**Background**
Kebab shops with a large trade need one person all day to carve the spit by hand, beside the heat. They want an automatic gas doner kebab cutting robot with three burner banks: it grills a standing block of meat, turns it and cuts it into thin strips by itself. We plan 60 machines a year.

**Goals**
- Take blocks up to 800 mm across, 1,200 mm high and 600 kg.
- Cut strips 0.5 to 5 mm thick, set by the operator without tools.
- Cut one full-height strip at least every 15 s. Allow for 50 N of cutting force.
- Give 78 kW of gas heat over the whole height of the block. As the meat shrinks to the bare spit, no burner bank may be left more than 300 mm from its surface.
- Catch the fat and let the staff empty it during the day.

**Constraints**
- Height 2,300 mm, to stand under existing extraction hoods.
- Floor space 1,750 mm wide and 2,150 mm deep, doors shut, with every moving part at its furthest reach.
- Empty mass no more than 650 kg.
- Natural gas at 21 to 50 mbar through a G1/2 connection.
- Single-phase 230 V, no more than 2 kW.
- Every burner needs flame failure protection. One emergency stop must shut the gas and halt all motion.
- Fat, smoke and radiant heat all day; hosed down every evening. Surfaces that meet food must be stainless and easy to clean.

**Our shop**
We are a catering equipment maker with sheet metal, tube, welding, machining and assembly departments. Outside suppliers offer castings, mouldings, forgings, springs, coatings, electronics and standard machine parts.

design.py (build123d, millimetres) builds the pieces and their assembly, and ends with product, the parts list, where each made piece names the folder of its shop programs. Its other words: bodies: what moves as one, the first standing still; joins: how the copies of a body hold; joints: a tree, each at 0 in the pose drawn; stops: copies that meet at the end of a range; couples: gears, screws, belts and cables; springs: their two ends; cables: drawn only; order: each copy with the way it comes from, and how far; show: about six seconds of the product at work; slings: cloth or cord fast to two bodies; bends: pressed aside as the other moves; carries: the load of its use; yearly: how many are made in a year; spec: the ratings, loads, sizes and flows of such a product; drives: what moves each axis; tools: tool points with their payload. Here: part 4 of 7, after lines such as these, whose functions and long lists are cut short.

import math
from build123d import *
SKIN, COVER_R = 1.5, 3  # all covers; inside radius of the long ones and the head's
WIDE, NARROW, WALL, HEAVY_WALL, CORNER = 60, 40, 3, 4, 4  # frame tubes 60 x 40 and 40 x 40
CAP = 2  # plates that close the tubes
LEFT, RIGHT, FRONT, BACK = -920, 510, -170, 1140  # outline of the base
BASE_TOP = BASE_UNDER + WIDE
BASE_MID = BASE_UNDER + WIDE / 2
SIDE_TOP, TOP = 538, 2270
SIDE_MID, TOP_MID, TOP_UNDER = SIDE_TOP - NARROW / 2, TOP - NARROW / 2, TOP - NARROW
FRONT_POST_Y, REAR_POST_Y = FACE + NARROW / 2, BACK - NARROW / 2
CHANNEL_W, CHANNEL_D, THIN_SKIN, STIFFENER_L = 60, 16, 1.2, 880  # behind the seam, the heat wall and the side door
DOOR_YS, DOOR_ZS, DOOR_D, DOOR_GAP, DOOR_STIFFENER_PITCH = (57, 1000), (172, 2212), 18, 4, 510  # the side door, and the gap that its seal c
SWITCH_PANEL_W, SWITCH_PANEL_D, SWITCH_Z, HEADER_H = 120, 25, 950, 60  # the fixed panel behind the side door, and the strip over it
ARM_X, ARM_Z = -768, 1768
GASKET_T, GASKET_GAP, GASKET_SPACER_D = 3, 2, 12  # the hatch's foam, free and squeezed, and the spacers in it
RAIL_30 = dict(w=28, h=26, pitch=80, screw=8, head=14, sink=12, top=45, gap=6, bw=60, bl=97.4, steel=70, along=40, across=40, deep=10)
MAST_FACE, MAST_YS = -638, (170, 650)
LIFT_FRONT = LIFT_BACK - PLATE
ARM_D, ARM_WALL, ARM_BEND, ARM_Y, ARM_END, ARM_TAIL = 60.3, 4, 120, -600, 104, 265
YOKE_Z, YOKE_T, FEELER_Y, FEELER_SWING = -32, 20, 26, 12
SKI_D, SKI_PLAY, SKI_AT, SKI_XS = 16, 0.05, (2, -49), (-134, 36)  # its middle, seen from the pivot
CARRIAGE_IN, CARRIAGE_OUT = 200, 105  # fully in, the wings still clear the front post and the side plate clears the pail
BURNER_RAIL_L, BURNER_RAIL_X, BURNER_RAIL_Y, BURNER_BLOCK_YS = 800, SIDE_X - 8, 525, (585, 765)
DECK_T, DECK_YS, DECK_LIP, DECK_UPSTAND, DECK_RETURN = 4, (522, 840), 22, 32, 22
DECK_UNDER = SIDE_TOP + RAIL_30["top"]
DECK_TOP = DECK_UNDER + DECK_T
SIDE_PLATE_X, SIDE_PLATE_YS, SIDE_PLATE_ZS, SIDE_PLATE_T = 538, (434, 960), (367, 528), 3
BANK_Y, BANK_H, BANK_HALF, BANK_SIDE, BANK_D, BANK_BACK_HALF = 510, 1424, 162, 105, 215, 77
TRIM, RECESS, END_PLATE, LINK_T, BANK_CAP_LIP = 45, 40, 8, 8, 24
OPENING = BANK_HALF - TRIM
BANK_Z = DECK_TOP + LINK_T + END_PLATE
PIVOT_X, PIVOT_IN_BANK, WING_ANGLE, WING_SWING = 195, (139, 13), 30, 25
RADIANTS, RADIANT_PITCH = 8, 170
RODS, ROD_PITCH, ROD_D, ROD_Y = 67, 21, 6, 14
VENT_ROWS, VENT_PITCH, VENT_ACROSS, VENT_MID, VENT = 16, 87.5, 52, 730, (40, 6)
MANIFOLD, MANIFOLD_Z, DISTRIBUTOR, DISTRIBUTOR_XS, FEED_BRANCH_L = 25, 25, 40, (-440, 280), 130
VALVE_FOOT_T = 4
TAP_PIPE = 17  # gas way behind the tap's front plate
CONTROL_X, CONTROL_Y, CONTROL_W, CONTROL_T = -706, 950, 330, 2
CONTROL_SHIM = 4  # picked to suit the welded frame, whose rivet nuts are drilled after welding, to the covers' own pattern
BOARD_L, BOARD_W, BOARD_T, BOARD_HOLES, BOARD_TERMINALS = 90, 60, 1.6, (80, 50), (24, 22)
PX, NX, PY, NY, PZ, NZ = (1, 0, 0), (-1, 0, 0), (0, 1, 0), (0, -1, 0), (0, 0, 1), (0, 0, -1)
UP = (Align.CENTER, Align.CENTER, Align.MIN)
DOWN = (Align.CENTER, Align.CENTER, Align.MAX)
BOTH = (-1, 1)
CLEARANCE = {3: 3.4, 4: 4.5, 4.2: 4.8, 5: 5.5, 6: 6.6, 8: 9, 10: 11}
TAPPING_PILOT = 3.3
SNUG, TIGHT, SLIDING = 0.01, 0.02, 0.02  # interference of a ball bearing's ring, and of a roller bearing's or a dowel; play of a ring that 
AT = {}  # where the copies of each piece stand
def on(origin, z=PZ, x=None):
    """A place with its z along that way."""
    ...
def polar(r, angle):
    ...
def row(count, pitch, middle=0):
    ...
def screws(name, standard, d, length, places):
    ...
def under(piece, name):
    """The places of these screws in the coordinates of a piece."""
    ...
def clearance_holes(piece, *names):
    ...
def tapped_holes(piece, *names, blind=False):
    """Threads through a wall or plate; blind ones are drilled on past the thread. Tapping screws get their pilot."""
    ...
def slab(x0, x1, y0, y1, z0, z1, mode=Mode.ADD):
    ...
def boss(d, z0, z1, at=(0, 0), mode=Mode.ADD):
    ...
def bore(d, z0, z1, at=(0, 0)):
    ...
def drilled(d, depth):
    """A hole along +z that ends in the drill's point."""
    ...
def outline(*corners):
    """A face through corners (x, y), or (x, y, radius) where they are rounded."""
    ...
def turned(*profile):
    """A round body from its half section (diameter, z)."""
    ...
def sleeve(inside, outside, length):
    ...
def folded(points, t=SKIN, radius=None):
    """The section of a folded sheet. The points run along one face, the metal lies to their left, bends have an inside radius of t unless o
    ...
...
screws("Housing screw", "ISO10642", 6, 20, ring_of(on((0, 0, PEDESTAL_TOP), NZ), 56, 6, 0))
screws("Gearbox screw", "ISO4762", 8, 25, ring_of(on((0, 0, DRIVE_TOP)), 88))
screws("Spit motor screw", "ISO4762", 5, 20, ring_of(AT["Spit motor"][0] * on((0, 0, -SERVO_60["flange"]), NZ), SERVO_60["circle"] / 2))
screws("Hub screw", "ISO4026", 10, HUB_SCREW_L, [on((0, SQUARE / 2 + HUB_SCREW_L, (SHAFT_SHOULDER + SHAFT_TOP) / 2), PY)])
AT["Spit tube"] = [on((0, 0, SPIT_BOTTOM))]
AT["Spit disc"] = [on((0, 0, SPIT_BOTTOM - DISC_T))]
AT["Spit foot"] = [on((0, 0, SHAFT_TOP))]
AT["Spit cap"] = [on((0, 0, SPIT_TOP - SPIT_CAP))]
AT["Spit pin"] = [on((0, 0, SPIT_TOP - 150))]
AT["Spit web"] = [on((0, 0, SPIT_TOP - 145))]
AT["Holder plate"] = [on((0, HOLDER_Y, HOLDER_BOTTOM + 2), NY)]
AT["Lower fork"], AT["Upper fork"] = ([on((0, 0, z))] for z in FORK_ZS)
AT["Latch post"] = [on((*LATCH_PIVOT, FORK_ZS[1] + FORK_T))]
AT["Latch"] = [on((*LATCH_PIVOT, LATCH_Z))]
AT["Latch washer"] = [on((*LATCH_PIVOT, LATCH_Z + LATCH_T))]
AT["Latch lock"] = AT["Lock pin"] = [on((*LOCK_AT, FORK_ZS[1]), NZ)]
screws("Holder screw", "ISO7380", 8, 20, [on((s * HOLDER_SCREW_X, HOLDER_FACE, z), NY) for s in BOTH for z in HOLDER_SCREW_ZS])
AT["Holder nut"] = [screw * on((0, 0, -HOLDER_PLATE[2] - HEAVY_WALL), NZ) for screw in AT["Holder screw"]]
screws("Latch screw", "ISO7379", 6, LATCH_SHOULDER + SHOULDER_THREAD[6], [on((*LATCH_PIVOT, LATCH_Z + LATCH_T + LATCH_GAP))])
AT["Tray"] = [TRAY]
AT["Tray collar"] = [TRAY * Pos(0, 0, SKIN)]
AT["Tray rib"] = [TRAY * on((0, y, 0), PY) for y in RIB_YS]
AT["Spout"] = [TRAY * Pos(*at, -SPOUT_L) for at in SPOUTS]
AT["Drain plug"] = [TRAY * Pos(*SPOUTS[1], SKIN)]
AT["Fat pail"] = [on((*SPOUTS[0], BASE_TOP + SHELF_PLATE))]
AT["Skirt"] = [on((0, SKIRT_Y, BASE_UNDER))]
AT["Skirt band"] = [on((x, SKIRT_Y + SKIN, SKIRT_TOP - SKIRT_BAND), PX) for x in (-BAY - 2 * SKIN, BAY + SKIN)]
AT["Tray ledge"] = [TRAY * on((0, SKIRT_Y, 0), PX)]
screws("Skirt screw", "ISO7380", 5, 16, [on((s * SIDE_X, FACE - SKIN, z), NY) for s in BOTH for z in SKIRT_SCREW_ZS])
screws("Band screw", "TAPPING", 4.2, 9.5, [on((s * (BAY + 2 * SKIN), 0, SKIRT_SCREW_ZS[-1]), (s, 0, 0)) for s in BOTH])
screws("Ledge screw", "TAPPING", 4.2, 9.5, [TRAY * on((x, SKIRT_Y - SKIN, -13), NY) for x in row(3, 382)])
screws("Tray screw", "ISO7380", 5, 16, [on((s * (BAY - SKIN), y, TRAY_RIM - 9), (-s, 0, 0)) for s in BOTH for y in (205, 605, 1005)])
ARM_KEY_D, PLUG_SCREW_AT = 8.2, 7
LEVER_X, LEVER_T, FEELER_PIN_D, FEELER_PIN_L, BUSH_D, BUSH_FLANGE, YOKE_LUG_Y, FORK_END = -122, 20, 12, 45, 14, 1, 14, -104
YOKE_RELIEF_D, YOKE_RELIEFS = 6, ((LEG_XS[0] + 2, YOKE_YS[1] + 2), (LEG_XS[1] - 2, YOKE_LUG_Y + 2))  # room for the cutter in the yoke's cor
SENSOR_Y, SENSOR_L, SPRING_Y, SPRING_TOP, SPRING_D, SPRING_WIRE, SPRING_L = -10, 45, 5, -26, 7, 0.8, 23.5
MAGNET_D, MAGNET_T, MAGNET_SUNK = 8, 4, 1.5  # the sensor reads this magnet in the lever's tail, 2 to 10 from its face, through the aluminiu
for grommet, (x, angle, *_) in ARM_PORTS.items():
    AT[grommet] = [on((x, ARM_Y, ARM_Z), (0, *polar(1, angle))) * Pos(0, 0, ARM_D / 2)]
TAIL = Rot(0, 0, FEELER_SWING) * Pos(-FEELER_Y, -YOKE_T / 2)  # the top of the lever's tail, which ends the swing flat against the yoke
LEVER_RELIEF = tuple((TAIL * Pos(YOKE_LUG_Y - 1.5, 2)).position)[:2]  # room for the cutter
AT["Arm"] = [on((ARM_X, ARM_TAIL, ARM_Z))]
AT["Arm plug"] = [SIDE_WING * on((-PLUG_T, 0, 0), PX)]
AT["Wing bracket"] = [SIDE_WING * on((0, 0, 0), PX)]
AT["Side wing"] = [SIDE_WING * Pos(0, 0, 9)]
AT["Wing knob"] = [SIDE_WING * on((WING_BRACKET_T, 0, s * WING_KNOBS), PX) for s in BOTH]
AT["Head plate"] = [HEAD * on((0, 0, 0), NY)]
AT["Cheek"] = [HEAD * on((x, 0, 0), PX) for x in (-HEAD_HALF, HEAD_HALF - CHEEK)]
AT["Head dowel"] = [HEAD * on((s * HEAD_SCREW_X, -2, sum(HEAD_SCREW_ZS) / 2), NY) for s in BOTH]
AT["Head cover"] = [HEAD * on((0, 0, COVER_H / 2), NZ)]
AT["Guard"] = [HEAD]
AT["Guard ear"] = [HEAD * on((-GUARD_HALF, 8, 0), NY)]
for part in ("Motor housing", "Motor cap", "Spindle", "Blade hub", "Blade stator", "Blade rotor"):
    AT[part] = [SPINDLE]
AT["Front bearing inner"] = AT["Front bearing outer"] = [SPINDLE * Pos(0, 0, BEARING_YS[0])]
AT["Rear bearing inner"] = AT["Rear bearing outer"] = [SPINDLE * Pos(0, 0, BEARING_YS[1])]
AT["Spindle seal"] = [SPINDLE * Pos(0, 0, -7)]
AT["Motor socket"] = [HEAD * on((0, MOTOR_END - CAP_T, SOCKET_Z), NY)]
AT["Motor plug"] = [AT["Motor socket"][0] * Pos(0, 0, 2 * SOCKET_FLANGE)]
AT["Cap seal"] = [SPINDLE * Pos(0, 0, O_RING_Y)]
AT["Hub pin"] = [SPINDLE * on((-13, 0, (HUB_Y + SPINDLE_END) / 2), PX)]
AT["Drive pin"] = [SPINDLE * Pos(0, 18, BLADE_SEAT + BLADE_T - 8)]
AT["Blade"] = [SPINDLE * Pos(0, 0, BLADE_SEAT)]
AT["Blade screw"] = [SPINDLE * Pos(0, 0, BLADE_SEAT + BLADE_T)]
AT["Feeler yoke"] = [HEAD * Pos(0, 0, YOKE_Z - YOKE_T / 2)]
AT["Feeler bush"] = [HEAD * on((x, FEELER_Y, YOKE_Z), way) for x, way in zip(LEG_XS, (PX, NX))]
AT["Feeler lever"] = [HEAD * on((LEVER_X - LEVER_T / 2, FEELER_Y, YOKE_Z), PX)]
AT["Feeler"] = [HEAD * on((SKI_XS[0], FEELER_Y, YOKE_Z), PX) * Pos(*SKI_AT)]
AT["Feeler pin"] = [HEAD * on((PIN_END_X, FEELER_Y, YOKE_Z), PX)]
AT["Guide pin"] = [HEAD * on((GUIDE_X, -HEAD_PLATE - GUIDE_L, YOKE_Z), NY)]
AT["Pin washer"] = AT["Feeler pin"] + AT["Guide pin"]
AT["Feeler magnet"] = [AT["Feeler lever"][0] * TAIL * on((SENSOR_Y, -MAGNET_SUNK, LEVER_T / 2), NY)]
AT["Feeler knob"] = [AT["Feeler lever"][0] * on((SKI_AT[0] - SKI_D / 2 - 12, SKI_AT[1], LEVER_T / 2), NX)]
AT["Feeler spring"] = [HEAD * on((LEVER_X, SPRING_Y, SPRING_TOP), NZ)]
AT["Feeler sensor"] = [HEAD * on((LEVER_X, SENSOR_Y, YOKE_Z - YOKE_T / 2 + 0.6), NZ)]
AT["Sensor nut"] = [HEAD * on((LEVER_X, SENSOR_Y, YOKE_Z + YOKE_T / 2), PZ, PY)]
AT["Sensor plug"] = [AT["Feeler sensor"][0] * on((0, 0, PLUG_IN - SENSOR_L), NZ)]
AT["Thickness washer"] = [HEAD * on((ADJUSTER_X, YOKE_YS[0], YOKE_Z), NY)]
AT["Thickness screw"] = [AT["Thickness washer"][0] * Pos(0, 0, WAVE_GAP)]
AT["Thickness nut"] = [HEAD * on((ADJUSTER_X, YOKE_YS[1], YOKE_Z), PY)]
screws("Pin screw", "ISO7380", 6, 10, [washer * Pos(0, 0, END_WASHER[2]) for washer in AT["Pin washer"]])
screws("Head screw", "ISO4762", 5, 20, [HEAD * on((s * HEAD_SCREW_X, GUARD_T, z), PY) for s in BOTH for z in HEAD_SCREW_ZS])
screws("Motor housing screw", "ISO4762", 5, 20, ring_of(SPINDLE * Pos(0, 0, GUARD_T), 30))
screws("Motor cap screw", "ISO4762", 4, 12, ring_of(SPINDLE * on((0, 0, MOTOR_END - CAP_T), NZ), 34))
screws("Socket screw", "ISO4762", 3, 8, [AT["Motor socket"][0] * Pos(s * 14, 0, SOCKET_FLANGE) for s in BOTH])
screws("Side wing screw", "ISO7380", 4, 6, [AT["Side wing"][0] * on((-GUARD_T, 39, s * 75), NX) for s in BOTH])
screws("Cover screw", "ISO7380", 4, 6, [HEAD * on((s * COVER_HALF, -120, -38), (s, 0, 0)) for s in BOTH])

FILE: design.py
def make_feeler_lever():
    """Its origin is the pivot. Its nose lies against the yoke's lug at rest, its tail at the end of the swing."""
    half, lug, (x, y), eye = FEELER_PIN_D / 2 + 5, YOKE_LUG_Y - FEELER_Y, SKI_AT, SKI_D / 2 + 5
    root, end = (tuple((TAIL * Pos(at, 0)).position)[:2] for at in (YOKE_LUG_Y + 0.5, SENSOR_Y - 13))
    with BuildPart() as lever:
        add(plate(LEVER_T, (lug, half, 1), (lug, 3), root, (*end, 1), (-43, -31, 2), (x - eye - 5, -31, 5), (x - eye - 5, y - eye, 5), (x + eye, y - eye, 12), (x + eye, -35, 20), (half, half, 9)))
        bore(YOKE_RELIEF_D, 0, LEVER_T, LEVER_RELIEF)
        bore(FEELER_PIN_D - TIGHT, 0, LEVER_T)
        bore(SKI_D + SKI_PLAY, 0, LEVER_T, SKI_AT)
        with under("Feeler lever", "Feeler knob"):
            Cylinder(3, 14, align=DOWN, mode=Mode.SUBTRACT)
        with under("Feeler lever", "Feeler spring"):
            drilled(SPRING_D + 0.5, SPRING_L)
        with under("Feeler lever", "Feeler magnet"), Locations((0, 0, -MAGNET_SUNK)):
            drilled(MAGNET_D + 0.1, MAGNET_SUNK + MAGNET_T)
    return lever.part


def make_feeler():
    """A bright bar, which a thumb screw presses against the front of its reamed bore; it pulls out for the wash."""
    with BuildPart() as ski:
        boss(SKI_D, 0, SKI_XS[1] - SKI_XS[0])
    return ski.part


def make_feeler_spring():
    return sleeve(SPRING_D - 2 * SPRING_WIRE, SPRING_D, SPRING_L)


# ---------------------------------------------------------------- burners
MIDDLE_BANK = Pos(0, BANK_Y, BANK_Z)  # x across a bank, y from its face to its back
WINGS = [Pos(s * PIVOT_X, BANK_Y, BANK_Z) * Rot(0, 0, -s * WING_ANGLE) * Pos(s * PIVOT_IN_BANK[0], -PIVOT_IN_BANK[1]) for s in BOTH]
BANKS = [MIDDLE_BANK, *WINGS]
HANDS = (1, -1, 1)  # the left wing's radiants and gas train go in upside down
KITS = [bank if hand > 0 else bank * Pos(0, 0, BANK_H) * Rot(0, 180, 0) for bank, hand in zip(BANKS, HANDS)]
BANK_INSIDE = BANK_D - SKIN
CHAMFER = (Vector(BANK_HALF, BANK_SIDE), Vector(BANK_BACK_HALF, BANK_INSIDE))
CHAMFER_ANGLE = math.degrees(math.atan2(BANK_INSIDE - BANK_SIDE, BANK_HALF - BANK_BACK_HALF))
# The left wing's back faces the column, so its taps and igniters stand on its inner chamfer, which faces the open rear; bent pipes lead from them to the jets
TAP_ALONG, TAP_FLANGE, BACK_SCREW_X = 76, 21, 65
PIPE_D, PIPE_WALL, PIPE_BEND, PIPE_START, PIPE_END, PIPE_THREAD, COMB, COMB_X = 13, 2, 26, 18, 21, 9, (20, 28, 1230), 10
ON_CHAMFER = Pos(-BANK_HALF, BANK_SIDE) * Rot(0, 0, CHAMFER_ANGLE) * Pos(TAP_ALONG, -BANK_INSIDE)
TRAINS = [kit if hand > 0 else kit * ON_CHAMFER for kit, hand in zip(KITS, HANDS)]
PIPE_CUT = (TAP_PIPE + PIPE_BEND) * math.tan(math.radians(CHAMFER_ANGLE / 2))
PIPE_LEGS = ((CHAMFER[1] - CHAMFER[0]).length - TAP_ALONG - PIPE_START - PIPE_CUT, BANK_BACK_HALF + PIPE_END - PIPE_CUT)
RADIANT_ZS = row(RADIANTS, RADIANT_PITCH, BANK_H / 2)
RADIANT_W, RADIANT_H, WINDOW, PROBE_X, VENTURI_X = 228, 166, (184, 116), -107, 62
SOCKET_X, SOCKET_L, IGNITER_AT, SPARK_GAP = 26, 10, (30, 55), 3  # each radiant has its own piezo button, beside its tap
LINK_HOLES, BANK_REAR_HOLE, MANIFOLD_X = ((125, 32), (150, 32)), (60, 190), -SOCKET_X - MANIFOLD / 2
NIPPLE_ZS = (100, BANK_H - 40)  # the hose takes whichever lies low, so the two wings' hoses cross at different heights
BANK_TOP = BANK_H + END_PLATE + SKIN
PIVOT_L, TOP_PIVOT_L, HEAT_PLAY = 10, 20, 5  # the pivots' shoulders; a wing may grow by so much more than the middle bank, or by so much less
DECK_LEFT, DISTRIBUTOR_Y, CLAMP_AT, CLAMP_L = -505, 810, (BURNER_RAIL_X + 10, sum(BURNER_BLOCK_YS) / 2), 30
QUADRANT_R, QUADRANT_ANGLE = 212, 84  # a wing's clamp screw, seen from its pivot
GRILLE_HALF, HOOK_Y, HOOK_ZS, HOOK_DROP = OPENING - 1, 27, (28, BANK_H - 24), 10  # the grilles lift off their pins
NIPPLE_XS, NIPPLE_L, RISER_L, UNION_L, UNION_THREAD, ELBOW_AT = (90, 260, -300), 30, 60, 36, 10, 24  # for the middle bank, the left and the right wing
# Each hose that moves lies in the plane of its motion, so none is twisted. The DN25 hose, 1400 long, is an upright U in line with the carriage's travel, with a radius of 190 at the least;
# the wings' DN16 hoses, 700 and 800 long, lie level and reach across to the far end of the distributor, with a radius of 175 at the least
FEED_NIPPLE_AT, FEED_SPAN, FEED_HOSE_Z, WING_HOSE_ANGLES, WING_HOSE_Y = (-410, 685), 500, 970, (135, 30), 972
VALVE_IN, VALVE_OUT, VALVE_TOP, VALVE_AXIS, VALVE_PLUG = 36, -100, 63, 33, (44, -35, 90)
G_HALF, G_ONE = (20.955, 1.814), (33.249, 2.309)  # G1/2 and G1, ISO 228: diameter and pitch
# For 78 kW of natural gas, 8.25 m3/h: the governor gives 17 mbar from 21 to 50, and the hoses take less than 1 of it
GAS_WAYS, JET = {"Feed nipple": 25, "Feed branch": 25, "Hose nipple": 15, "Riser nipple": 15, "Test nipple": 15, "Tap socket": 8}, 1.5
VALVE_FOOT = FEED_NIPPLE_AT[1] + FEED_SPAN - REAR_POST_Y
SIDE_FLANGE_X, STOP_D = RIGHT + 2 * DECK_T, 20
GRIP_X, GRIP_L = -55, 60  # the wings' grips stand near the inner edge of their backs, where the left one clears the column


def in_banks(*places, banks=BANKS):
    return [bank * place for bank in banks for place in places]


def on_manifolds(end):
    """Places on the manifolds' backs, at the bottom (1) or at the top (-1)."""
    return [train * on((MANIFOLD_X, BANK_INSIDE - TAP_PIPE + MANIFOLD / 2, NIPPLE_ZS[hand != end]), PY) for train, hand in zip(TRAINS, HANDS)]


def swivel(nipple, turn=0, length=NIPPLE_L):
    return nipple * Pos(0, 0, length - UNION_THREAD) * Rot(0, 0, turn)


AT["Burner rail"] = [on((s * BURNER_RAIL_X, BURNER_RAIL_Y, SIDE_TOP), PZ, PY) for s in BOTH]
AT["Burner block"] = [on((s * BURNER_RAIL_X, y, SIDE_TOP), PZ, PY) for s in BOTH for y in BURNER_BLOCK_YS]
AT["Deck"] = [on((0, DECK_YS[0], DECK_UNDER))]
AT["Deck stiffener"] = [on((35 - BURNER_RAIL_X, y, DECK_UNDER - 10), PX) for y in (572, 750)]
AT["Side plate"] = [on((SIDE_PLATE_X, SIDE_PLATE_YS[0], SIDE_PLATE_ZS[1]), NX)]
AT["Carriage stop"] = [on((RIGHT, y, SIDE_MID - 6), PX) for y in (SIDE_PLATE_YS[0] + SIDE_PLATE_T + CARRIAGE_OUT + STOP_D / 2, SIDE_PLATE_YS[1] - SIDE_PLATE_T - CARRIAGE_IN - STOP_D / 2)]
AT["Clamp wing screw"] = [on((*CLAMP_AT, SIDE_TOP + RAIL_30["h"] + CLAMP_L))]
AT["Wing quadrant"] = [MIDDLE_BANK * Pos(s * PIVOT_X, 0) * Rot(0, 0, -s * WING_ANGLE) * on((0, 0, DECK_TOP - BANK_Z + (s < 0) * LINK_T), (0, 0, s), (s, 0, 0)) for s in BOTH]
AT["Wing clamp screw"] = [on((*tuple((quadrant * Pos(*polar(QUADRANT_R, QUADRANT_ANGLE))).position)[:2], DECK_TOP + LINK_T)) for quadrant in AT["Wing quadrant"]]
AT["Clamp nut"] = [on((screw.position.X, screw.position.Y, DECK_UNDER), NZ) for screw in AT["Clamp wing screw"] + AT["Wing clamp screw"]]
AT["Distributor"] = [on((DISTRIBUTOR_XS[0], DISTRIBUTOR_Y, DECK_TOP + DISTRIBUTOR / 2), PX)]
AT["Feed branch"] = [on((FEED_NIPPLE_AT[0], DISTRIBUTOR_Y - DISTRIBUTOR / 2, DECK_TOP + DISTRIBUTOR / 2), NY)]
AT["Hinge link"] = [MIDDLE_BANK * on((0, 0, z + (s < 0) * LINK_T), (0, 0, s), (s, 0, 0)) for z in (-END_PLATE - LINK_T, BANK_TOP + HEAT_PLAY) for s in BOTH]
AT["Link spacer"] = [MIDDLE_BANK * Pos(s * x, y, BANK_TOP) for s in BOTH for x, y in LINK_HOLES]
AT["Bank spacer"] = [MIDDLE_BANK * Pos(s * BANK_REAR_HOLE[0], BANK_REAR_HOLE[1], -END_PLATE - LINK_T) for s in BOTH]
AT["Left bank side"], AT["Right bank side"], AT["Tap side"], AT["Tap panel"] = BANKS, BANKS[::2], [BANKS[1]], [KITS[1]]
AT["Pipe comb"] = [KITS[1] * Pos(COMB_X, BANK_INSIDE, BANK_H / 2)]
AT["Jet pipe"] = [TRAINS[1] * Pos(PIPE_START, BANK_INSIDE - TAP_PIPE, z) for z in RADIANT_ZS]
AT["Pipe injector"] = [KITS[1] * on((PIPE_END, BANK_INSIDE - TAP_PIPE, z), PX) for z in RADIANT_ZS]
AT["Bank end plate"] = in_banks(Pos(0, 0, -END_PLATE), Pos(0, 0, BANK_H))
AT["Bank cap"] = in_banks(on((0, 0, BANK_TOP), NZ, NX))
AT["Radiant wall"] = in_banks(on((0, RECESS + SKIN, BANK_H / 2), NY))
AT["Bank back"] = in_banks(on((0, BANK_D, BANK_H / 2), NY), banks=KITS[::2])
AT["Grip stud"] = [kit * on((GRIP_X, BANK_D, BANK_H / 2 + hand * RADIANT_PITCH), PY) for kit, hand in zip(KITS[1:], HANDS[1:])]
AT["Wing grip"] = [stud * Pos(0, 0, 1) for stud in AT["Grip stud"]]

AT["Grille carrier"] = in_banks(*[on((x, ROD_Y, BANK_H / 2), PX) for x in (-GRILLE_HALF, GRILLE_HALF - 2)])
AT["Grille rod"] = in_banks(*[on((-GRILLE_HALF, ROD_Y, z), PX) for z in row(RODS, ROD_PITCH, BANK_H / 2)])
AT["Grille pin"] = in_banks(*[on((s * (OPENING + SKIN), HOOK_Y, z), (-s, 0, 0)) for s in BOTH for z in HOOK_ZS])
AT["Radiant"] = AT["Radiant plaque"] = in_banks(*[on((0, RECESS, z), NY) for z in RADIANT_ZS], banks=KITS)
AT["Thermocouple"] = [radiant * Pos(PROBE_X, 0, 1) for radiant in AT["Radiant"]]
AT["Spark electrode"] = [radiant * Pos(-PROBE_X, 0, 1) for radiant in AT["Radiant"]]
AT["Igniter"] = in_banks(*[on((IGNITER_AT[0], BANK_D, z + IGNITER_AT[1]), PY) for z in RADIANT_ZS], banks=TRAINS)
AT["Igniter nut"] = [igniter * on((0, 0, -SKIN), NZ) for igniter in AT["Igniter"]]
AT["Gas tap"] = AT["Tap plug"] = in_banks(*[on((0, BANK_INSIDE, z), PY) for z in RADIANT_ZS], banks=TRAINS)
AT["Tap knob"] = [tap * Pos(0, 0, 6) for tap in AT["Gas tap"]]
AT["Injector"] = [tap * on((17, 0, -TAP_PIPE), PX) for k, tap in enumerate(AT["Gas tap"]) if HANDS[k // RADIANTS] > 0]
AT["Tap socket"] = [tap * on((-SOCKET_X, 0, -TAP_PIPE), PX) for tap in AT["Gas tap"]]
AT["Manifold"] = in_banks(Pos(MANIFOLD_X, BANK_INSIDE - TAP_PIPE, MANIFOLD_Z), banks=TRAINS)
AT["Manifold cap"], AT["Distributor cap"] = ([tube * Pos(0, 0, z) for tube in AT[name] for z in (-CAP, TUBES[name][2])] for name in ("Manifold", "Distributor"))
AT["Distributor cap"].append(AT["Feed branch"][0] * Pos(0, 0, FEED_BRANCH_L))
AT["Hose nipple"] = on_manifolds(1) + [on((x, DISTRIBUTOR_Y, DECK_TOP + DISTRIBUTOR)) for x in NIPPLE_XS[:2]]
AT["Riser nipple"] = [on((NIPPLE_XS[2], DISTRIBUTOR_Y, DECK_TOP + DISTRIBUTOR))]
AT["Test nipple"] = on_manifolds(-1)
AT["Feed nipple"] = [on((*FEED_NIPPLE_AT, DECK_TOP + DISTRIBUTOR))]
AT["Gas valve"] = [on((FEED_NIPPLE_AT[0] - VALVE_OUT, REAR_POST_Y + VALVE_FOOT, SIDE_TOP), PZ, NY)]
AT["Hose union"] = [swivel(AT["Hose nipple"][k]) for k in (1, 3)]
AT["Hose elbow"] = [swivel(AT["Hose nipple"][0]), swivel(AT["Hose nipple"][2], -90), swivel(AT["Hose nipple"][4], WING_HOSE_ANGLES[0] + 90), swivel(AT["Riser nipple"][0], WING_HOSE_ANGLES[1] + 90, RISER_L)]
AT["Feed union"] = [AT["Gas valve"][0] * Pos(0, VALVE_OUT, VALVE_TOP + 15 - UNION_THREAD), swivel(AT["Feed nipple"][0])]
screws("Burner rail screw", "ISO4762", 8, 30, rail_screws(RAIL_30, BURNER_RAIL_L, AT["Burner rail"]))
screws("Burner block screw", "ISO7380", 8, 12, block_screws(RAIL_30, AT["Burner block"], DECK_T))
screws("Bank foot screw", "ISO4762", 8, 20, [MIDDLE_BANK * on((s * x, y, DECK_UNDER - BANK_Z), NZ) for s in BOTH for x, y in (*LINK_HOLES, BANK_REAR_HOLE)])
screws("Link screw", "ISO7380", 8, 25, [spacer * Pos(0, 0, HEAT_PLAY + LINK_T) for spacer in AT["Link spacer"]])
screws("Cap screw", "ISO7380", 8, 10, in_banks(*[Pos(s * BANK_REAR_HOLE[0], BANK_REAR_HOLE[1], BANK_TOP) for s in BOTH]))
for pivot, shoulder, z, way in (("Pivot screw", PIVOT_L, -END_PLATE, NZ), ("Top pivot screw", TOP_PIVOT_L, BANK_H + END_PLATE, PZ)):
    screws(pivot, "ISO7379", 8, shoulder + SHOULDER_THREAD[8], [MIDDLE_BANK * on((s * PIVOT_X, 0, z), way) * Pos(0, 0, shoulder) for s in BOTH])
screws("Radiant screw", "TAPPING", 4.2, 9.5, [radiant * Pos(i * 65, j * 76, 1) for radiant in AT["Radiant"] for i in BOTH for j in BOTH])
screws("Tap screw", "ISO7380", 4, 6, [tap * Pos(s * 16.5, 0, SKIN) for k, tap in enumerate(AT["Gas tap"]) if k % RADIANTS in (0, RADIANTS - 1) for s in BOTH])
screws("Bank back screw", "TAPPING", 4.2, 9.5, [side * on((s * BACK_SCREW_X, BANK_D, z), PY) for sides in zip(TRAINS, KITS) for s, side in zip(BOTH, sides) for z in row(3, 3 * RADIANT_PITCH, BANK_H / 2)])
screws("Gas valve screw", "ISO7380", 5, 16, [AT["Gas valve"][0] * Pos(VALVE_FOOT, y, VALVE_FOOT_T) for y in (VALVE_OUT - 10, 10)])


def make_deck():
    depth = DECK_YS[1] - DECK_YS[0]
    with BuildPart() as deck:
        section = folded([(DECK_T, DECK_T - DECK_LIP), (DECK_T, 0), (depth, 0), (depth, DECK_UPSTAND), (depth + DECK_RETURN, DECK_UPSTAND)], DECK_T)
        extrude(Plane.YZ.offset(DECK_LEFT) * section, RIGHT - DECK_LEFT, dir=PX)
        side = folded([(RIGHT - 1, 0), (SIDE_FLANGE_X - DECK_T, 0), (SIDE_FLANGE_X - DECK_T, SIDE_PLATE_ZS[1] - 4 - DECK_UNDER)], DECK_T)
        extrude(Plane.XZ.offset(-12) * side, 270, dir=PY)
        with under("Deck", "Clamp nut"):
            Cylinder(4.25, DECK_T, align=DOWN, mode=Mode.SUBTRACT)
        clearance_holes("Deck", "Burner block screw", "Bank foot screw")
    return deck.part


def make_side_plate():
    """The carriage is pushed by it; its ends meet the two stops."""
    lip = SIDE_PLATE_X - SIDE_FLANGE_X
    return pan(rectangle(0, SIDE_PLATE_YS[1] - SIDE_PLATE_YS[0], 0, SIDE_PLATE_ZS[1] - SIDE_PLATE_ZS[0]), (lip, lip, 0, lip), SIDE_PLATE_T)


def make_carriage_stop():
    return turned((0, 0), (STOP_D, 0), (STOP_D, STOP_D), (0, STOP_D))


def make_wing_screw(length, dog=0):
    """M8, with thick plastic wings against the heat; with a dog point it bears on the land beside the rail's holes."""
    tip = [(8, dog - length), (5.5, dog - length), (5.5, -length)] if dog else [(8, 1 - length), (6.8, -length)]
    with BuildPart() as screw:
        add(turned((0, 10), (12.5, 10), (16, 0), (8, 0), *tip, (0, -length)))
        extrude(Plane.XZ * outline((-7, 1), (7, 1), (20, 11, 3), (17, 20, 3), (0, 8), (-17, 20, 3), (-20, 11, 3)), 3, both=True)
    return screw.part


def make_wing_grip():
    return turned((6, 0), (22, 0), (28, 35), (24, GRIP_L), (0, GRIP_L), (0, 17), (6, 17))


def make_wing_quadrant():
    """Welded under a wing, it slides on the deck; its slot ends the swing, and the screw in the slot clamps it. Its origin is the pivot."""
    with BuildPart() as quadrant:
        add(plate(LINK_T, (10, 100, 5), (75, 185, 5), (40, 232, 15), (-55, 232, 15), (-92, 205, 12), (-75, 178, 12)))
        with BuildSketch():
            SlotArc(Edge.make_circle(QUADRANT_R, start_angle=QUADRANT_ANGLE + 0.12, end_angle=QUADRANT_ANGLE + WING_SWING - 0.12), CLEARANCE[8])
        extrude(amount=LINK_T, mode=Mode.SUBTRACT)
    return quadrant.part


def make_hinge_link():
    with BuildPart() as link:
        add(plate(LINK_T, (110, -14, 5), (PIVOT_X + 15, -14, 12), (PIVOT_X + 15, 14, 10), (162, 45, 8), (110, 45, 5)))
        bore(10.02, 0, LINK_T, (PIVOT_X, 0))
        for at in LINK_HOLES:
            bore(CLEARANCE[8], 0, LINK_T, at)
    return link.part


def vents(middle, *across):
    """Slots in rows; each row takes the next of these patterns."""
    with BuildSketch() as slots:
        with Locations(*[(x, z) for k, z in enumerate(row(VENT_ROWS, VENT_PITCH, middle)) for x in across[k % len(across)]]):
            SlotOverall(*VENT, rotation=90)
    return slots.sketch


def make_right_bank_side():
    a, b = CHAMFER
    along = (b - a).normalized()
    with BuildPart() as side:
        extrude(folded([(OPENING, RECESS), (OPENING, 0), (BANK_HALF, 0), tuple(a), tuple(b), (55, BANK_INSIDE)], radius=COVER_R), BANK_H, dir=PZ)
        with BuildSketch(Plane((a + b) / 2, along, (along.Y, -along.X, 0))):
            add(vents(VENT_MID, row(2, VENT_ACROSS), row(3, VENT_ACROSS)))
        extrude(amount=-2 * SKIN, mode=Mode.SUBTRACT)
        with under("Right bank side", "Grille pin"):
            Cylinder(2.55, SKIN, align=UP, mode=Mode.SUBTRACT)
        tapped_holes("Right bank side", "Bank back screw")
    return side.part


def make_left_bank_side():
    with BuildPart() as side:
        add(mirror(make_right_bank_side(), Plane.YZ, mode=Mode.PRIVATE))
    return side.part


def make_tap_side():
    a, b = CHAMFER
    with BuildPart() as side:
        extrude(folded([(OPENING, RECESS), (OPENING, 0), (BANK_HALF, 0), tuple(a), tuple(a + (b - a).normalized() * TAP_FLANGE)], radius=COVER_R), BANK_H, dir=PZ)
        with under("Tap side", "Grille pin"):
            Cylinder(2.55, SKIN, align=UP, mode=Mode.SUBTRACT)
        tapped_holes("Tap side", "Bank back screw")
    return side.part


def make_tap_panel():
    """It closes the left wing's inner chamfer and its back."""
    front = tuple((ON_CHAMFER * Pos(2 - TAP_ALONG, BANK_INSIDE)).position)[:2]
    with BuildPart() as panel:
        extrude(folded([front, (-BANK_BACK_HALF, BANK_INSIDE), (BANK_BACK_HALF - 1, BANK_INSIDE)], radius=COVER_R), BANK_H, dir=PZ)
        with BuildSketch(Plane.XZ.offset(-BANK_INSIDE)):
            add(vents(BANK_H - VENT_MID, row(2, 70)))
        extrude(amount=-SKIN, mode=Mode.SUBTRACT)
        with Locations(ON_CHAMFER * on((0, BANK_D, BANK_H / 2), NY)):
            gas_train_holes()
        clearance_holes("Tap panel", "Tap screw", "Bank back screw")
    return panel.part


def make_jet_pipe():
    """Tapped M10 x 1 at both ends."""
    elbow = Pos(PIPE_LEGS[0], -PIPE_BEND) * Rot(0, 0, -CHAMFER_ANGLE) * on((0, PIPE_BEND, 0), PX)
    with BuildPart() as pipe:
        with BuildSketch(mode=Mode.PRIVATE) as section:
            Circle(PIPE_D / 2)
            Circle(PIPE_D / 2 - PIPE_WALL, mode=Mode.SUBTRACT)
        extrude(Plane.YZ * section.sketch, PIPE_LEGS[0])
        revolve(Plane.YZ.offset(PIPE_LEGS[0]) * section.sketch, Axis((PIPE_LEGS[0], -PIPE_BEND, 0), NZ), CHAMFER_ANGLE)
        extrude(Plane(elbow) * section.sketch, PIPE_LEGS[1])
        with Locations(on((0, 0, 0), PX), elbow * Pos(0, 0, PIPE_LEGS[1] - PIPE_THREAD)):
            Cylinder(5, PIPE_THREAD, align=UP, mode=Mode.SUBTRACT)
    return pipe.part


def make_pipe_comb():
    """Spot-welded inside the tap panel, it keeps each jet in line with its venturi."""
    foot, high, length = COMB
    with BuildPart() as comb:
        extrude(folded([(0, -high), (0, 0), (-foot, 0)], THIN_SKIN), length / 2, both=True)
        with BuildSketch(Plane.YZ), Locations((-high, 0)), GridLocations(1, RADIANT_PITCH, 1, RADIANTS):
            SlotCenterToCenter(2 * (high - TAP_PIPE), PIPE_D + 0.5)
        extrude(amount=-THIN_SKIN, mode=Mode.SUBTRACT)
    return comb.part


def bank_outline(grown):
    half = [(BANK_HALF + grown, 0), (BANK_HALF + grown, BANK_SIDE + grown / 2), (BANK_BACK_HALF + grown / 2, BANK_INSIDE + 1.1 * grown)]
    return [(-half[0][0], 0), *half, *[(-x, y) for x, y in reversed(half[1:])]]


def make_bank_end_plate():
    with BuildPart() as end:
        add(plate(END_PLATE, *[(*corner, 3) for corner in bank_outline(0)]))
        window = [(135, 55, 8), (135, 98, 8), (80, 170, 8)]
        extrude(outline(*window, *[(-x, y, r) for x, y, r in reversed(window)]), END_PLATE, dir=PZ, mode=Mode.SUBTRACT)
        for x, y in (PIVOT_IN_BANK, BANK_REAR_HOLE, *LINK_HOLES):
            for s in BOTH:
                bore(8, 0, END_PLATE, (s * x, y))
    return end.part


def make_bank_cap():
    with BuildPart() as cap:
        add(pan(bank_outline(2 * SKIN), [0] + [BANK_CAP_LIP] * 5))
        with BuildSketch():  # flue slots
            with Locations((0, 105)), GridLocations(1, 28, 1, 3):
                SlotOverall(180, 14)
        extrude(amount=SKIN, mode=Mode.SUBTRACT)
        for d, (x, y) in ((11, PIVOT_IN_BANK), *[(CLEARANCE[8], at) for at in (BANK_REAR_HOLE, *LINK_HOLES)]):
            for s in BOTH:
                bore(d, 0, SKIN, (s * x, y))
    return cap.part


def make_radiant_wall():
    with BuildPart() as wall:
        with BuildSketch():
            Rectangle(2 * (BANK_HALF - SKIN), BANK_H)
            with GridLocations(1, RADIANT_PITCH, 1, RADIANTS):
                RectangleRounded(*WINDOW, 5, mode=Mode.SUBTRACT)
                with GridLocations(-2 * PROBE_X, 1, 2, 1):
                    Circle(4, mode=Mode.SUBTRACT)
        extrude(amount=SKIN)
        tapped_holes("Radiant wall", "Radiant screw")
    return wall.part


def gas_train_holes():
    """For the taps' spindles, the igniters and the two nipples."""
    with GridLocations(1, RADIANT_PITCH, 1, RADIANTS):
        bore(12, 0, SKIN)
        bore(16.3, 0, SKIN, IGNITER_AT)
    for z in NIPPLE_ZS:
        bore(24, 0, SKIN, (MANIFOLD_X, z - BANK_H / 2))


def make_bank_back():
    with BuildPart() as back:
        add(plate(SKIN, *rounded(1 - BANK_BACK_HALF, BANK_BACK_HALF - 1, -BANK_H / 2, BANK_H / 2, 2)))
        gas_train_holes()
        clearance_holes("Bank back", "Tap screw", "Bank back screw")
    return back.part


def make_grille_carrier():
    """It stands on the bank's floor, free to grow with the heat; two pins in its hooks keep it upright."""
    x, half, back, top = HOOK_Y - ROD_Y, 2.8, 21, 4
    low, high = -HOOK_DROP - half, -HOOK_DROP + half
    with BuildPart() as carrier:
        with BuildSketch():
            add(outline(*rectangle(-10, back, -BANK_H / 2, BANK_H / 2 - HOOK_DROP - 1)))
            with GridLocations(1, ROD_PITCH, 1, RODS):
                Circle(ROD_D / 2 + 0.1, mode=Mode.SUBTRACT)
            for z in HOOK_ZS:
                add(Pos(0, z - BANK_H / 2) * outline((x - half, low, 2), (back, low), (back, high), (x + half, high), (x + half, top, 2), (x - half, top, 2)), mode=Mode.SUBTRACT)
        extrude(amount=2)
    return carrier.part


def make_grille_rod():
    with BuildPart() as rod:
        boss(ROD_D, 0, 2 * GRILLE_HALF)
    return rod.part


def make_radiant():
    """Flange, frame, mixing pan and the venturi, whose mouth faces the injector."""
    back = RECESS - BANK_INSIDE + TAP_PIPE
    with BuildPart() as radiant:
        slab(-RADIANT_W / 2, RADIANT_W / 2, -RADIANT_H / 2, RADIANT_H / 2, 0, 1)
        slab(-100, 100, -68, 68, 1, 8)
        slab(2 - WINDOW[0] / 2, WINDOW[0] / 2 - 2, 2 - WINDOW[1] / 2, WINDOW[1] / 2 - 2, -45, 0)
        boss(26, back - 13, -45, (VENTURI_X, 0))
        with Locations(on((VENTURI_X, 0, back), NX)):
            Cylinder(11, 23, align=UP)
            Cylinder(8, 23, align=UP, mode=Mode.SUBTRACT)
        bore(18, back - 9, -40, (VENTURI_X, 0))
        slab(-86, 86, -52, 52, -44, 8, Mode.SUBTRACT)
        for s in BOTH:
            bore(6, 0, 1, (s * PROBE_X, 0))
        clearance_holes("Radiant", "Radiant screw")
    return radiant.part


def make_radiant_plaque():
    with BuildPart() as plaque:
        slab(-97, 97, -65, 65, 8, 13)
        slab(-1, 1, -65, 65, 12, 13, Mode.SUBTRACT)  # the joint between its two tiles
    return plaque.part


CLIP_IN = ((0, -25), (5.8, -25), (5.8, -5), (6.7, -1.05), (5.9, -1.05), (5.9, 0), (9, 0), (9, 4), (5, 4))  # a spring sleeve whose barbs catch behind the radiant's flange


def make_thermocouple():
    with BuildPart() as probe:
        add(turned(*CLIP_IN, (5, 19), (0, 19)))
        with Locations(on((0, 0, 16), PX)):
            Cylinder(1.75, 26, align=UP)
    return probe.part


def make_spark_electrode():
    """Its live prong and its earthed one reach over the plaque, so the spark lies in the gas."""
    with BuildPart() as electrode:
        add(turned(*CLIP_IN[:-1], (7.5, 4), (7.5, 18), (0, 18)))
        with Locations(*[on((0, s * (SPARK_GAP + 1.5) / 2, 16), NX) for s in BOTH]):
            Cylinder(0.75, 26, align=UP)
    return electrode.part


def make_igniter():
    return turned((0, 14), (9, 14), (11, 13), (11, 3), (21, 3), (23, 2), (23, 0), (16, 0), (16, -18), (13.6, -18), (13.6, -58), (11.6, -58), (11.6, -64), (2.4, -64), (2.4, -71), (0, -71))


def make_gas_tap():
    with BuildPart() as tap:
        with BuildSketch():
            SlotOverall(43, 10)
        extrude(amount=-4)
        add(turned((0, 0), (24, 0), (24, -32), (18, -32), (18, -55), (13, -55), (13, -62), (0, -62)))  # with the flame failure device
        with Locations(on((0, 0, -TAP_PIPE), PX)):
            Cylinder(6.5, 32)
            Cylinder(5, 50)
            Cylinder(3, 50, mode=Mode.SUBTRACT)
        bore(12.1, -22, 0)
        for s in BOTH:
            bore(4, -4, 0, (s * 16.5, 0))
    return tap.part


def make_tap_plug():
    with BuildPart() as plug:
        add(turned((0, -22), (12, -22), (12, -1), (8, -1), (8, 22), (0, 22)))
        slab(-4, 4, 2.5, 4, 8, 22, Mode.SUBTRACT)
        with Locations(on((0, 0, -TAP_PIPE), PY)):
            Cylinder(2, 12, mode=Mode.SUBTRACT)
    return plug.part


def make_tap_knob():
    with BuildPart() as knob:
        add(turned((0, 0), (42, 0), (42, 3), (30, 7), (27, 20), (0, 20)))
        slab(-3, 3, -20, 20, 3, 22)
        bore(8, 0, 16)
        slab(-4, 4, 2.5, 4.5, 2, 16)
    return knob.part


def make_injector():
    return turned((10, 0), (14, 0), (14, 10), (5, 16), (JET, 16), (JET, 13), (6, 10), (6, 8), (10, 8))


def make_pipe_injector():
    return turned((6, -7), (10, -7), (10, 0), (14, 0), (14, 6), (5, 12), (JET, 12), (JET, 9), (6, 6))


def make_gas_cap(side):
    return plate(CAP, *rounded(-side / 2, side / 2, -side / 2, side / 2, CORNER))


def make_test_nipple():
    """Its screw is slackened to read the pressure at the jets."""
    way = GAS_WAYS["Test nipple"]
    return turned((way, 0), (21, 0), (21, 14), (8, 14), (8, 22), (9, 24), (7, NIPPLE_L), (0, NIPPLE_L), (0, 10), (way, 10))


def make_nipple(size, way, length=NIPPLE_L):
    return sleeve(way, size[0], length)


def make_union(size, flats, way, elbow=False):
    """The swivel nut and ferrule at a hose's end; an elbow's hose leaves toward -y."""
    with BuildPart() as union:
        with BuildSketch():
            RegularPolygon(flats / 2, 6, major_radius=False)
        extrude(amount=UNION_THREAD + 4)
        boss(way + 8, 0, UNION_L)
        bore(size[0], 0, UNION_THREAD)
        if elbow:
            with Locations(on((0, 0, ELBOW_AT), NY)):
                Cylinder(way / 2 + 3.5, UNION_L, align=UP)
                Cylinder(way / 2 - 0.5, UNION_L, align=UP, mode=Mode.SUBTRACT)
        bore(way, 0, ELBOW_AT + way / 2 if elbow else UNION_L)
    return union.part


def make_gas_valve():
    """Two valves in a row, and the governor."""
    with BuildPart() as valve:
        slab(-30, VALVE_FOOT + 15, VALVE_OUT - 24, VALVE_IN, 0, VALVE_FOOT_T)
        slab(-30, 30, VALVE_OUT - 24, VALVE_IN, VALVE_FOOT_T, VALVE_TOP)
        for y in (VALVE_PLUG[1], VALVE_PLUG[1] + 45):
            boss(40, VALVE_TOP, VALVE_TOP + 45, (0, y))  # coil
        slab(VALVE_PLUG[0], 0, VALVE_PLUG[1] - 12, VALVE_PLUG[1] + 12, VALVE_PLUG[2] - 12, VALVE_PLUG[2] + 12)
        with Locations(on((30, VALVE_OUT + 30, VALVE_AXIS), PX)):
            Cylinder(25, 20, align=UP)
        boss(G_ONE[0], VALVE_TOP, VALVE_TOP + 15, (0, VALVE_OUT))
        bore(GAS_WAYS["Feed nipple"], VALVE_AXIS - 12, VALVE_TOP + 15, (0, VALVE_OUT))
        with Locations(on((0, VALVE_IN, VALVE_AXIS), NY)):
            Cylinder(G_HALF[0] / 2, 15, align=UP, mode=Mode.SUBTRACT)  # inlet G1/2, ISO 228
            Cylinder(9, VALVE_IN - VALVE_OUT, align=UP, mode=Mode.SUBTRACT)
        clearance_holes("Gas valve", "Gas valve screw")
    return valve.part


# ---------------------------------------------------------------- electrics
CONTROL = on((CONTROL_X, CONTROL_Y + CONTROL_T, 0), PY, NX)  # as seen through the rear door
# width, height, depth, places on the plate, what it is, grams; no screw comes through the plate where the drag chain lies on it
UNITS = {
    "Lift drive": (60, 170, 150, [(-105, 1080)], "servo drive 230 V 750 W with safe torque off, its own brake output and a built-in 60 W braking resistor", 1400),
    "Servo drive": (45, 170, 150, [(-35, 1080), (25, 1080)], "servo drive 230 V 400 W with safe torque off", 1000),
    "Blade driver": (35, 120, 80, [(88, 1080)], "brushless motor driver 48 V 15 A with Hall inputs, braking chopper and safe torque off", 400),
    "PLC": (150, 90, 75, [(-45, 1620)], "PLC 24 V with fieldbus, analogue input and transistor outputs", 550),
    "Router": (35, 100, 75, [(60, 1620)], "remote access router 24 V 4 W", 200),
    "Safety relay": (23, 100, 115, [(105, 1620)], "two-channel safety relay 24 V with manual reset, instant and 0.5 s delayed contacts", 235),
    "Gas timer": (23, 90, 70, [(60, 1850)], "on-delay timer relay 24 V, 90 s, 8 A", 80),
    "Logic supply": (55, 125, 110, [(-122, 800)], "power supply 230 V to 24 V 120 W", 600),
    "Blade supply": (85, 125, 130, [(88, 800)], "power supply 230 V to 48 V 480 W", 1500),
    "Contactor": (45, 78, 85, [(-29, 800), (19, 800)], "contactor 230 V 18 A, 24 V coil, with mirror contact", 400),
    "Breaker": (36, 85, 70, [(-73, 800)], "two-pole circuit breaker and fuse 230 V 16 A with 30 mA earth leakage trip", 220),
    "Terminal strip": (200, 45, 40, [(0, 600)], "terminal strip 230 V 24 A with earth terminals", 300),
}
GROMMETS, GROMMET_D, BOARD_AT, STANDOFF = ((129, 1370), (0, 400)), 50, (-45, 1850), 10
CHAIN_W, CHAIN_H, CHAIN_WAY, CHAIN_END, LIFT_CHAIN_R, FEED_CHAIN_R, SHELF_T = 58, 26, 38, 22, 100, 75, 2  # over 8 diameters of their thickest lead
CHAIN_X, LIFT_LOOP_Z, FEED_LOOP_Y = CONTROL_X - GROMMETS[0][0], 1060, 500
CHAIN_YS = (CONTROL_Y - CHAIN_H / 2 - 2 * LIFT_CHAIN_R, CONTROL_Y - CHAIN_H / 2)
SHELF_Z, SHELF_YS, SHELF_W, SHELF_UPSTAND = -2 * FEED_CHAIN_R - CHAIN_H / 2 - SHELF_T, (385, CHAIN_YS[0] - CHAIN_H / 2), 195, 45
AT["Control plate"] = [on((CONTROL_X, CONTROL_Y + CONTROL_T, BASE_TOP), NY)]
for unit, spec in UNITS.items():
    AT[unit] = [CONTROL * Pos(*at) for at in spec[3]]
AT["Grommet"] = [CONTROL * Pos(*at) for at in GROMMETS]
AT["Output board"] = [CONTROL * Pos(*BOARD_AT, STANDOFF)]
AT["Board standoff"] = [CONTROL * Pos(BOARD_AT[0] + i * BOARD_HOLES[0] / 2, BOARD_AT[1] + j * BOARD_HOLES[1] / 2) for i in BOTH for j in BOTH]
AT["Standoff nut"] = [standoff * on((0, 0, -CONTROL_T), NZ) for standoff in AT["Board standoff"]]
AT["Cable shelf"] = [on((LIFT_FRONT, 0, ARM_Z + SHELF_Z))]
AT["Chain bracket"] = [on((CHAIN_X, CONTROL_Y, 1295), NY), on((CHAIN_X, SHELF_YS[1], ARM_Z + SHELF_Z + SHELF_UPSTAND - CHAIN_END), PY, NX), on((ARM_X, 475, ARM_Z + SHELF_Z + SHELF_T), PZ, NX)]
AT["Chain plug"] = [on((ARM_X, ARM_TAIL, ARM_Z), PY)]
AT["Fan"] = [on((x, BACK - SKIN, z), NY) for x, z in FANS]
AT["Fan filter"] = AT["Fan hood"] = [on((x, BACK, z), PY, NX) for x, z in FANS]
AT["Main switch"], AT["Mains inlet"] = [on((LEFT, SWITCH_Y, SWITCH_Z), NX)], [on((INLET_AT[0], BACK, INLET_AT[1]), PY)]
AT["Switch nut"] = [switch * on((0, 0, -SKIN), NZ) for switch in AT["Main switch"] + AT["Reset button"]]
AT["Earth stud"] = [on((INLET_AT[0], BACK - NARROW, BASE_MID), NY), on((-690, BACK - SKIN, 240), NY), on((-690, BACK + GASKET_GAP, 640), NY), on((DOOR_X + THIN_SKIN, DOOR_YS[1] - 60, 520), PX)]  # frame, rear door, hatch, side door
AT["Earth nut"] = [stud * Pos(0, 0, 1) for stud in AT["Earth stud"]]
AT["Inlet nut"] = [on((INLET_AT[0], BACK - SKIN, INLET_AT[1]), NY)]
AT["Spit gland"], AT["Column gland"] = ([on((WALL_X, GLAND_Y, z), PX)] for z in GLAND_ZS)
AT["Spit gland nut"], AT["Gland nut"] = ([on((WALL_X - SKIN, GLAND_Y, z), NX)] for z in GLAND_ZS)
AT["Control shim"] = [on((CONTROL_X + s * 120, CONTROL_Y - NARROW / 2, TOP_UNDER), NZ) for s in BOTH]
screws("Control plate screw", "ISO7380", 5, 16, [on((CONTROL_X + s * 120, CONTROL_Y - NARROW / 2, BASE_TOP + CONTROL_T)) for s in BOTH])
screws("Control top screw", "ISO7380", 5, 20, [shim * Pos(0, 0, CONTROL_SHIM + CONTROL_T) for shim in AT["Control shim"]])
screws("Unit screw", "TAPPING", 4.2, 9.5, [place * Pos(0, s * (spec[1] / 2 + 8), 2) for unit, spec in UNITS.items() for place in AT[unit] for s in BOTH])
screws("Board screw", "ISO4762", 3, 6, [standoff * Pos(0, 0, STANDOFF + BOARD_T) for standoff in AT["Board standoff"]])
screws("Shelf screw", "ISO7380", 5, 10, [on((LIFT_FRONT - 2, y, ARM_Z + SHELF_Z + SHELF_UPSTAND - 10), NX) for y in (420, 590, 700)])
screws("Chain screw", "TAPPING", 4.2, 13, [bracket * on((s * (CHAIN_W + CHAIN_WAY) / 4, CHAIN_END / 2, -SHELF_T), NZ) for bracket in AT["Chain bracket"] for s in BOTH])
screws("Plug screw", "TAPPING", 4.2, 13, [on((ARM_X - ARM_D / 2, ARM_TAIL - PLUG_SCREW_AT, ARM_Z), NX)])
screws("Fan screw", "TAPPING", 4.2, 19, [fan * Pos(i * 52.5, j * 52.5, FILTER_T) for fan in AT["Fan filter"] for i in BOTH for j in BOTH])
screws("Hood screw", "TAPPING", 4.2, 9.5, [hood * Pos(s * (HOOD_W + HOOD_FLANGE) / 2, z, SKIN) for hood in AT["Fan hood"] for s in BOTH for z in (HOOD_ZS[0] + 20, HOOD_ZS[1] - 20)])
AT["Rivet nut"] = [place * Pos(0, 0, -through) for screw, (through, *_) in RIVETED.items() for place in AT[screw]]


def make_control_plate():
    with BuildPart() as control:
        add(pan(rectangle(-CONTROL_W / 2, CONTROL_W / 2, 0, SKIN_H - CONTROL_SHIM), (NARROW,) * 4, CONTROL_T))
        with under("Control plate", "Grommet"):
            Cylinder(GROMMET_D / 2, 10, mode=Mode.SUBTRACT)
        with under("Control plate", "Board standoff"):
            Cylinder(CLEARANCE[3] / 2, 10, mode=Mode.SUBTRACT)
        clearance_holes("Control plate", "Control plate screw", "Control top screw", "Chain screw")
        tapped_holes("Control plate", "Unit screw")
    return control.part


def make_unit(name):
    w, h, depth = UNITS[name][:3]
    with BuildPart() as unit:
        slab(-w / 2, w / 2, -h / 2, h / 2, 0, depth - 12)
        slab(-w / 2, w / 2, 10 - h / 2, h / 2 - 10, 0, depth)  # its terminals lie in the steps above and below
        slab(-8, 8, -h / 2 - 14, h / 2 + 14, 0, 2)
        clearance_holes(name, "Unit screw")
    return unit.part


def make_grommet(d, wall, way):
    return turned((way, 3), (d + 6, 3), (d + 6, 0), (d, 0), (d, -wall), (d + 3, -wall), (d, -wall - 3), (way, -wall - 3))


def make_output_board():
    with BuildPart() as board:
        with BuildSketch():
            Rectangle(BOARD_L, BOARD_W)
            with GridLocations(*BOARD_HOLES, 2, 2):
                Circle(1.6, mode=Mode.SUBTRACT)
        extrude(amount=BOARD_T)
    return board.part


def make_board_standoff():
    with BuildPart() as standoff:
        with BuildSketch():
            RegularPolygon(2.75, 6, major_radius=False)
        extrude(amount=STANDOFF)
        boss(3, -6, 0)
        bore(3, STANDOFF - 7, STANDOFF)
    return standoff.part


def make_cable_shelf():
    """It carries the feed's drag chain and the end of the lift's."""
    with BuildPart() as shelf:
        add(pan(rectangle(-SHELF_W, 0, *SHELF_YS), (0, SHELF_UPSTAND, SHELF_UPSTAND, 12), SHELF_T))
        slab(-12, 0, MAST_YS[1] - 26, MAST_YS[1] + 26, 0, SHELF_UPSTAND, Mode.SUBTRACT)  # room for the block screws' heads
        slab(ARM_X - LIFT_FRONT - CHAIN_W / 2 - 3, 0, SHELF_YS[1] - 4 * SHELF_T, SHELF_YS[1], 0, SHELF_UPSTAND, Mode.SUBTRACT)  # the feed's chain rolls out over this edge
        clearance_holes("Cable shelf", "Shelf screw", "Chain screw")
    return shelf.part


def make_chain_bracket():
    """The end piece of a drag chain, lying on z = 0; the chain leaves toward -y."""
    with BuildPart() as bracket:
        slab(-CHAIN_W / 2, CHAIN_W / 2, 0, CHAIN_END, 0, CHAIN_H)
        slab(-CHAIN_WAY / 2, CHAIN_WAY / 2, 0, CHAIN_END, 4, CHAIN_H - 4, Mode.SUBTRACT)
        tapped_holes("Chain bracket", "Chain screw")
    return bracket.part


def make_chain_plug():
    """The feed chain's moving end, which plugs the arm's tube."""
    bore_d = ARM_D - 2 * ARM_WALL
    with BuildPart() as plug:
        add(turned((CHAIN_H, -12), (bore_d - 2.6, -12), (bore_d - 0.6, -11), (bore_d - 0.6, 0), (ARM_D, 0), (ARM_D, 4), (CHAIN_H, 4)))
        tapped_holes("Chain plug", "Plug screw")
    return plug.part


def make_fan():
    with BuildPart() as fan:
        add(plate(25, *rounded(-60, 60, -60, 60, 6)))
        Hole(57)
        boss(44, 0, 24)
        with Locations((0, 0, 1.5)), PolarLocations(0, 2, 45, 180):
            Box(118, 4, 3)
        with GridLocations(105, 105, 2, 2):
            Hole(TAPPING_PILOT / 2)
    return fan.part


def make_fan_filter():
    """Its mat lies behind the bars."""
    with BuildPart() as frame:
        add(plate(FILTER_T, *rounded(-62, 62, -62, 62, 6)))
        Hole(57)
        with Locations((0, 0, FILTER_T - 1)), GridLocations(1, 10, 1, 11):
            Box(120, 2, 2)
        clearance_holes("Fan filter", "Fan screw")
    return frame.part


def make_fan_hood():
    (bottom, top), half = HOOD_ZS, HOOD_W / 2
    with BuildPart() as hood:
        slab(-half - HOOD_FLANGE, half + HOOD_FLANGE, bottom, top, 0, SKIN)
        for inset, mode in ((0, Mode.ADD), (SKIN, Mode.SUBTRACT)):
            section = outline((bottom, 0), (top - inset, 0), (top - 15 - inset, HOOD_D - inset, 6 - inset), (bottom, HOOD_D - inset))
            extrude(Plane.YZ * section, half - inset, both=True, mode=mode)
        clearance_holes("Fan hood", "Hood screw")
    return hood.part


def make_mains_inlet():
    return turned((0, -30), (26, -30), (26, -12), (32, -12), (32, 0), (44, 0), (44, 24), (38, 24), (38, 4), (0, 4))


# ---------------------------------------------------------------- assembly
def copies(name, piece):
    return [place * piece for place in AT[name]]


if __name__ == "__main__":
    assembly = Compound(children=[
        *copies("Base rail", make_tube("Base rail")),  # Base rail
        *copies("Cross tube", make_tube("Cross tube")),  # Cross tube
        *copies("Middle rail", make_tube("Middle rail")),  # Middle rail
        *copies("Sill", make_tube("Sill")),  # Sill
        *copies("Control sill", make_tube("Control sill")),  # Control sill
        *copies("Front stub", make_tube("Front stub")),  # Front stub
        *copies("Rear stub", make_tube("Rear stub")),  # Rear stub
        *copies("Pedestal post", make_tube("Pedestal post")),  # Pedestal post
        *copies("Front side post", make_tube("Front side post")),  # Front side post
        *copies("Rear side post", make_tube("Rear side post")),  # Rear side post
        *copies("Right side rail", make_tube("Right side rail")),  # Right side rail
        *copies("Left side rail", make_tube("Left side rail")),  # Left side rail
        *copies("Rear beam", make_tube("Rear beam")),  # Rear beam
        *copies("Front tall post", make_tube("Front tall post")),  # Front tall post
        *copies("Rear tall post", make_tube("Rear tall post")),  # Rear tall post
        *copies("Spine post", make_tube("Spine post")),  # Spine post
        *copies("Top rail", make_tube("Top rail")),  # Top rail
        *copies("Spine", make_tube("Spine")),  # Spine
        *copies("Front top beam", make_tube("Front top beam")),  # Front top beam
        *copies("Rear top beam", make_tube("Rear top beam")),  # Rear top beam
        *copies("Front corner post", make_tube("Front corner post")),  # Front corner post
        *copies("Rear corner post", make_tube("Rear corner post")),  # Rear corner post
        *copies("Column rail", make_tube("Column rail")),  # Column rail
        *copies("Tie", make_tube("Tie")),  # Tie
        *copies("Idler tie", make_tube("Idler tie")),  # Idler tie
        *copies("Control tie", make_tube("Control tie")),  # Control tie
        *copies("Mast", make_tube("Mast")),  # Mast
        *copies("Holder box", make_tube("Holder box")),  # Holder box
        *copies("Holder stay", make_tube("Holder stay")),  # Holder stay
        *copies("Deck stiffener", make_tube("Deck stiffener")),  # Deck stiffener
        *copies("Manifold", make_tube("Manifold")),  # Manifold
        *copies("Distributor", make_tube("Distributor")),  # Distributor
        *copies("Feed branch", make_tube("Feed branch")),  # Feed branch
        *copies("Panel bracket", make_tube("Panel bracket")),  # Panel bracket
        *copies("Holder cap", make_holder_cap()),  # Holder cap
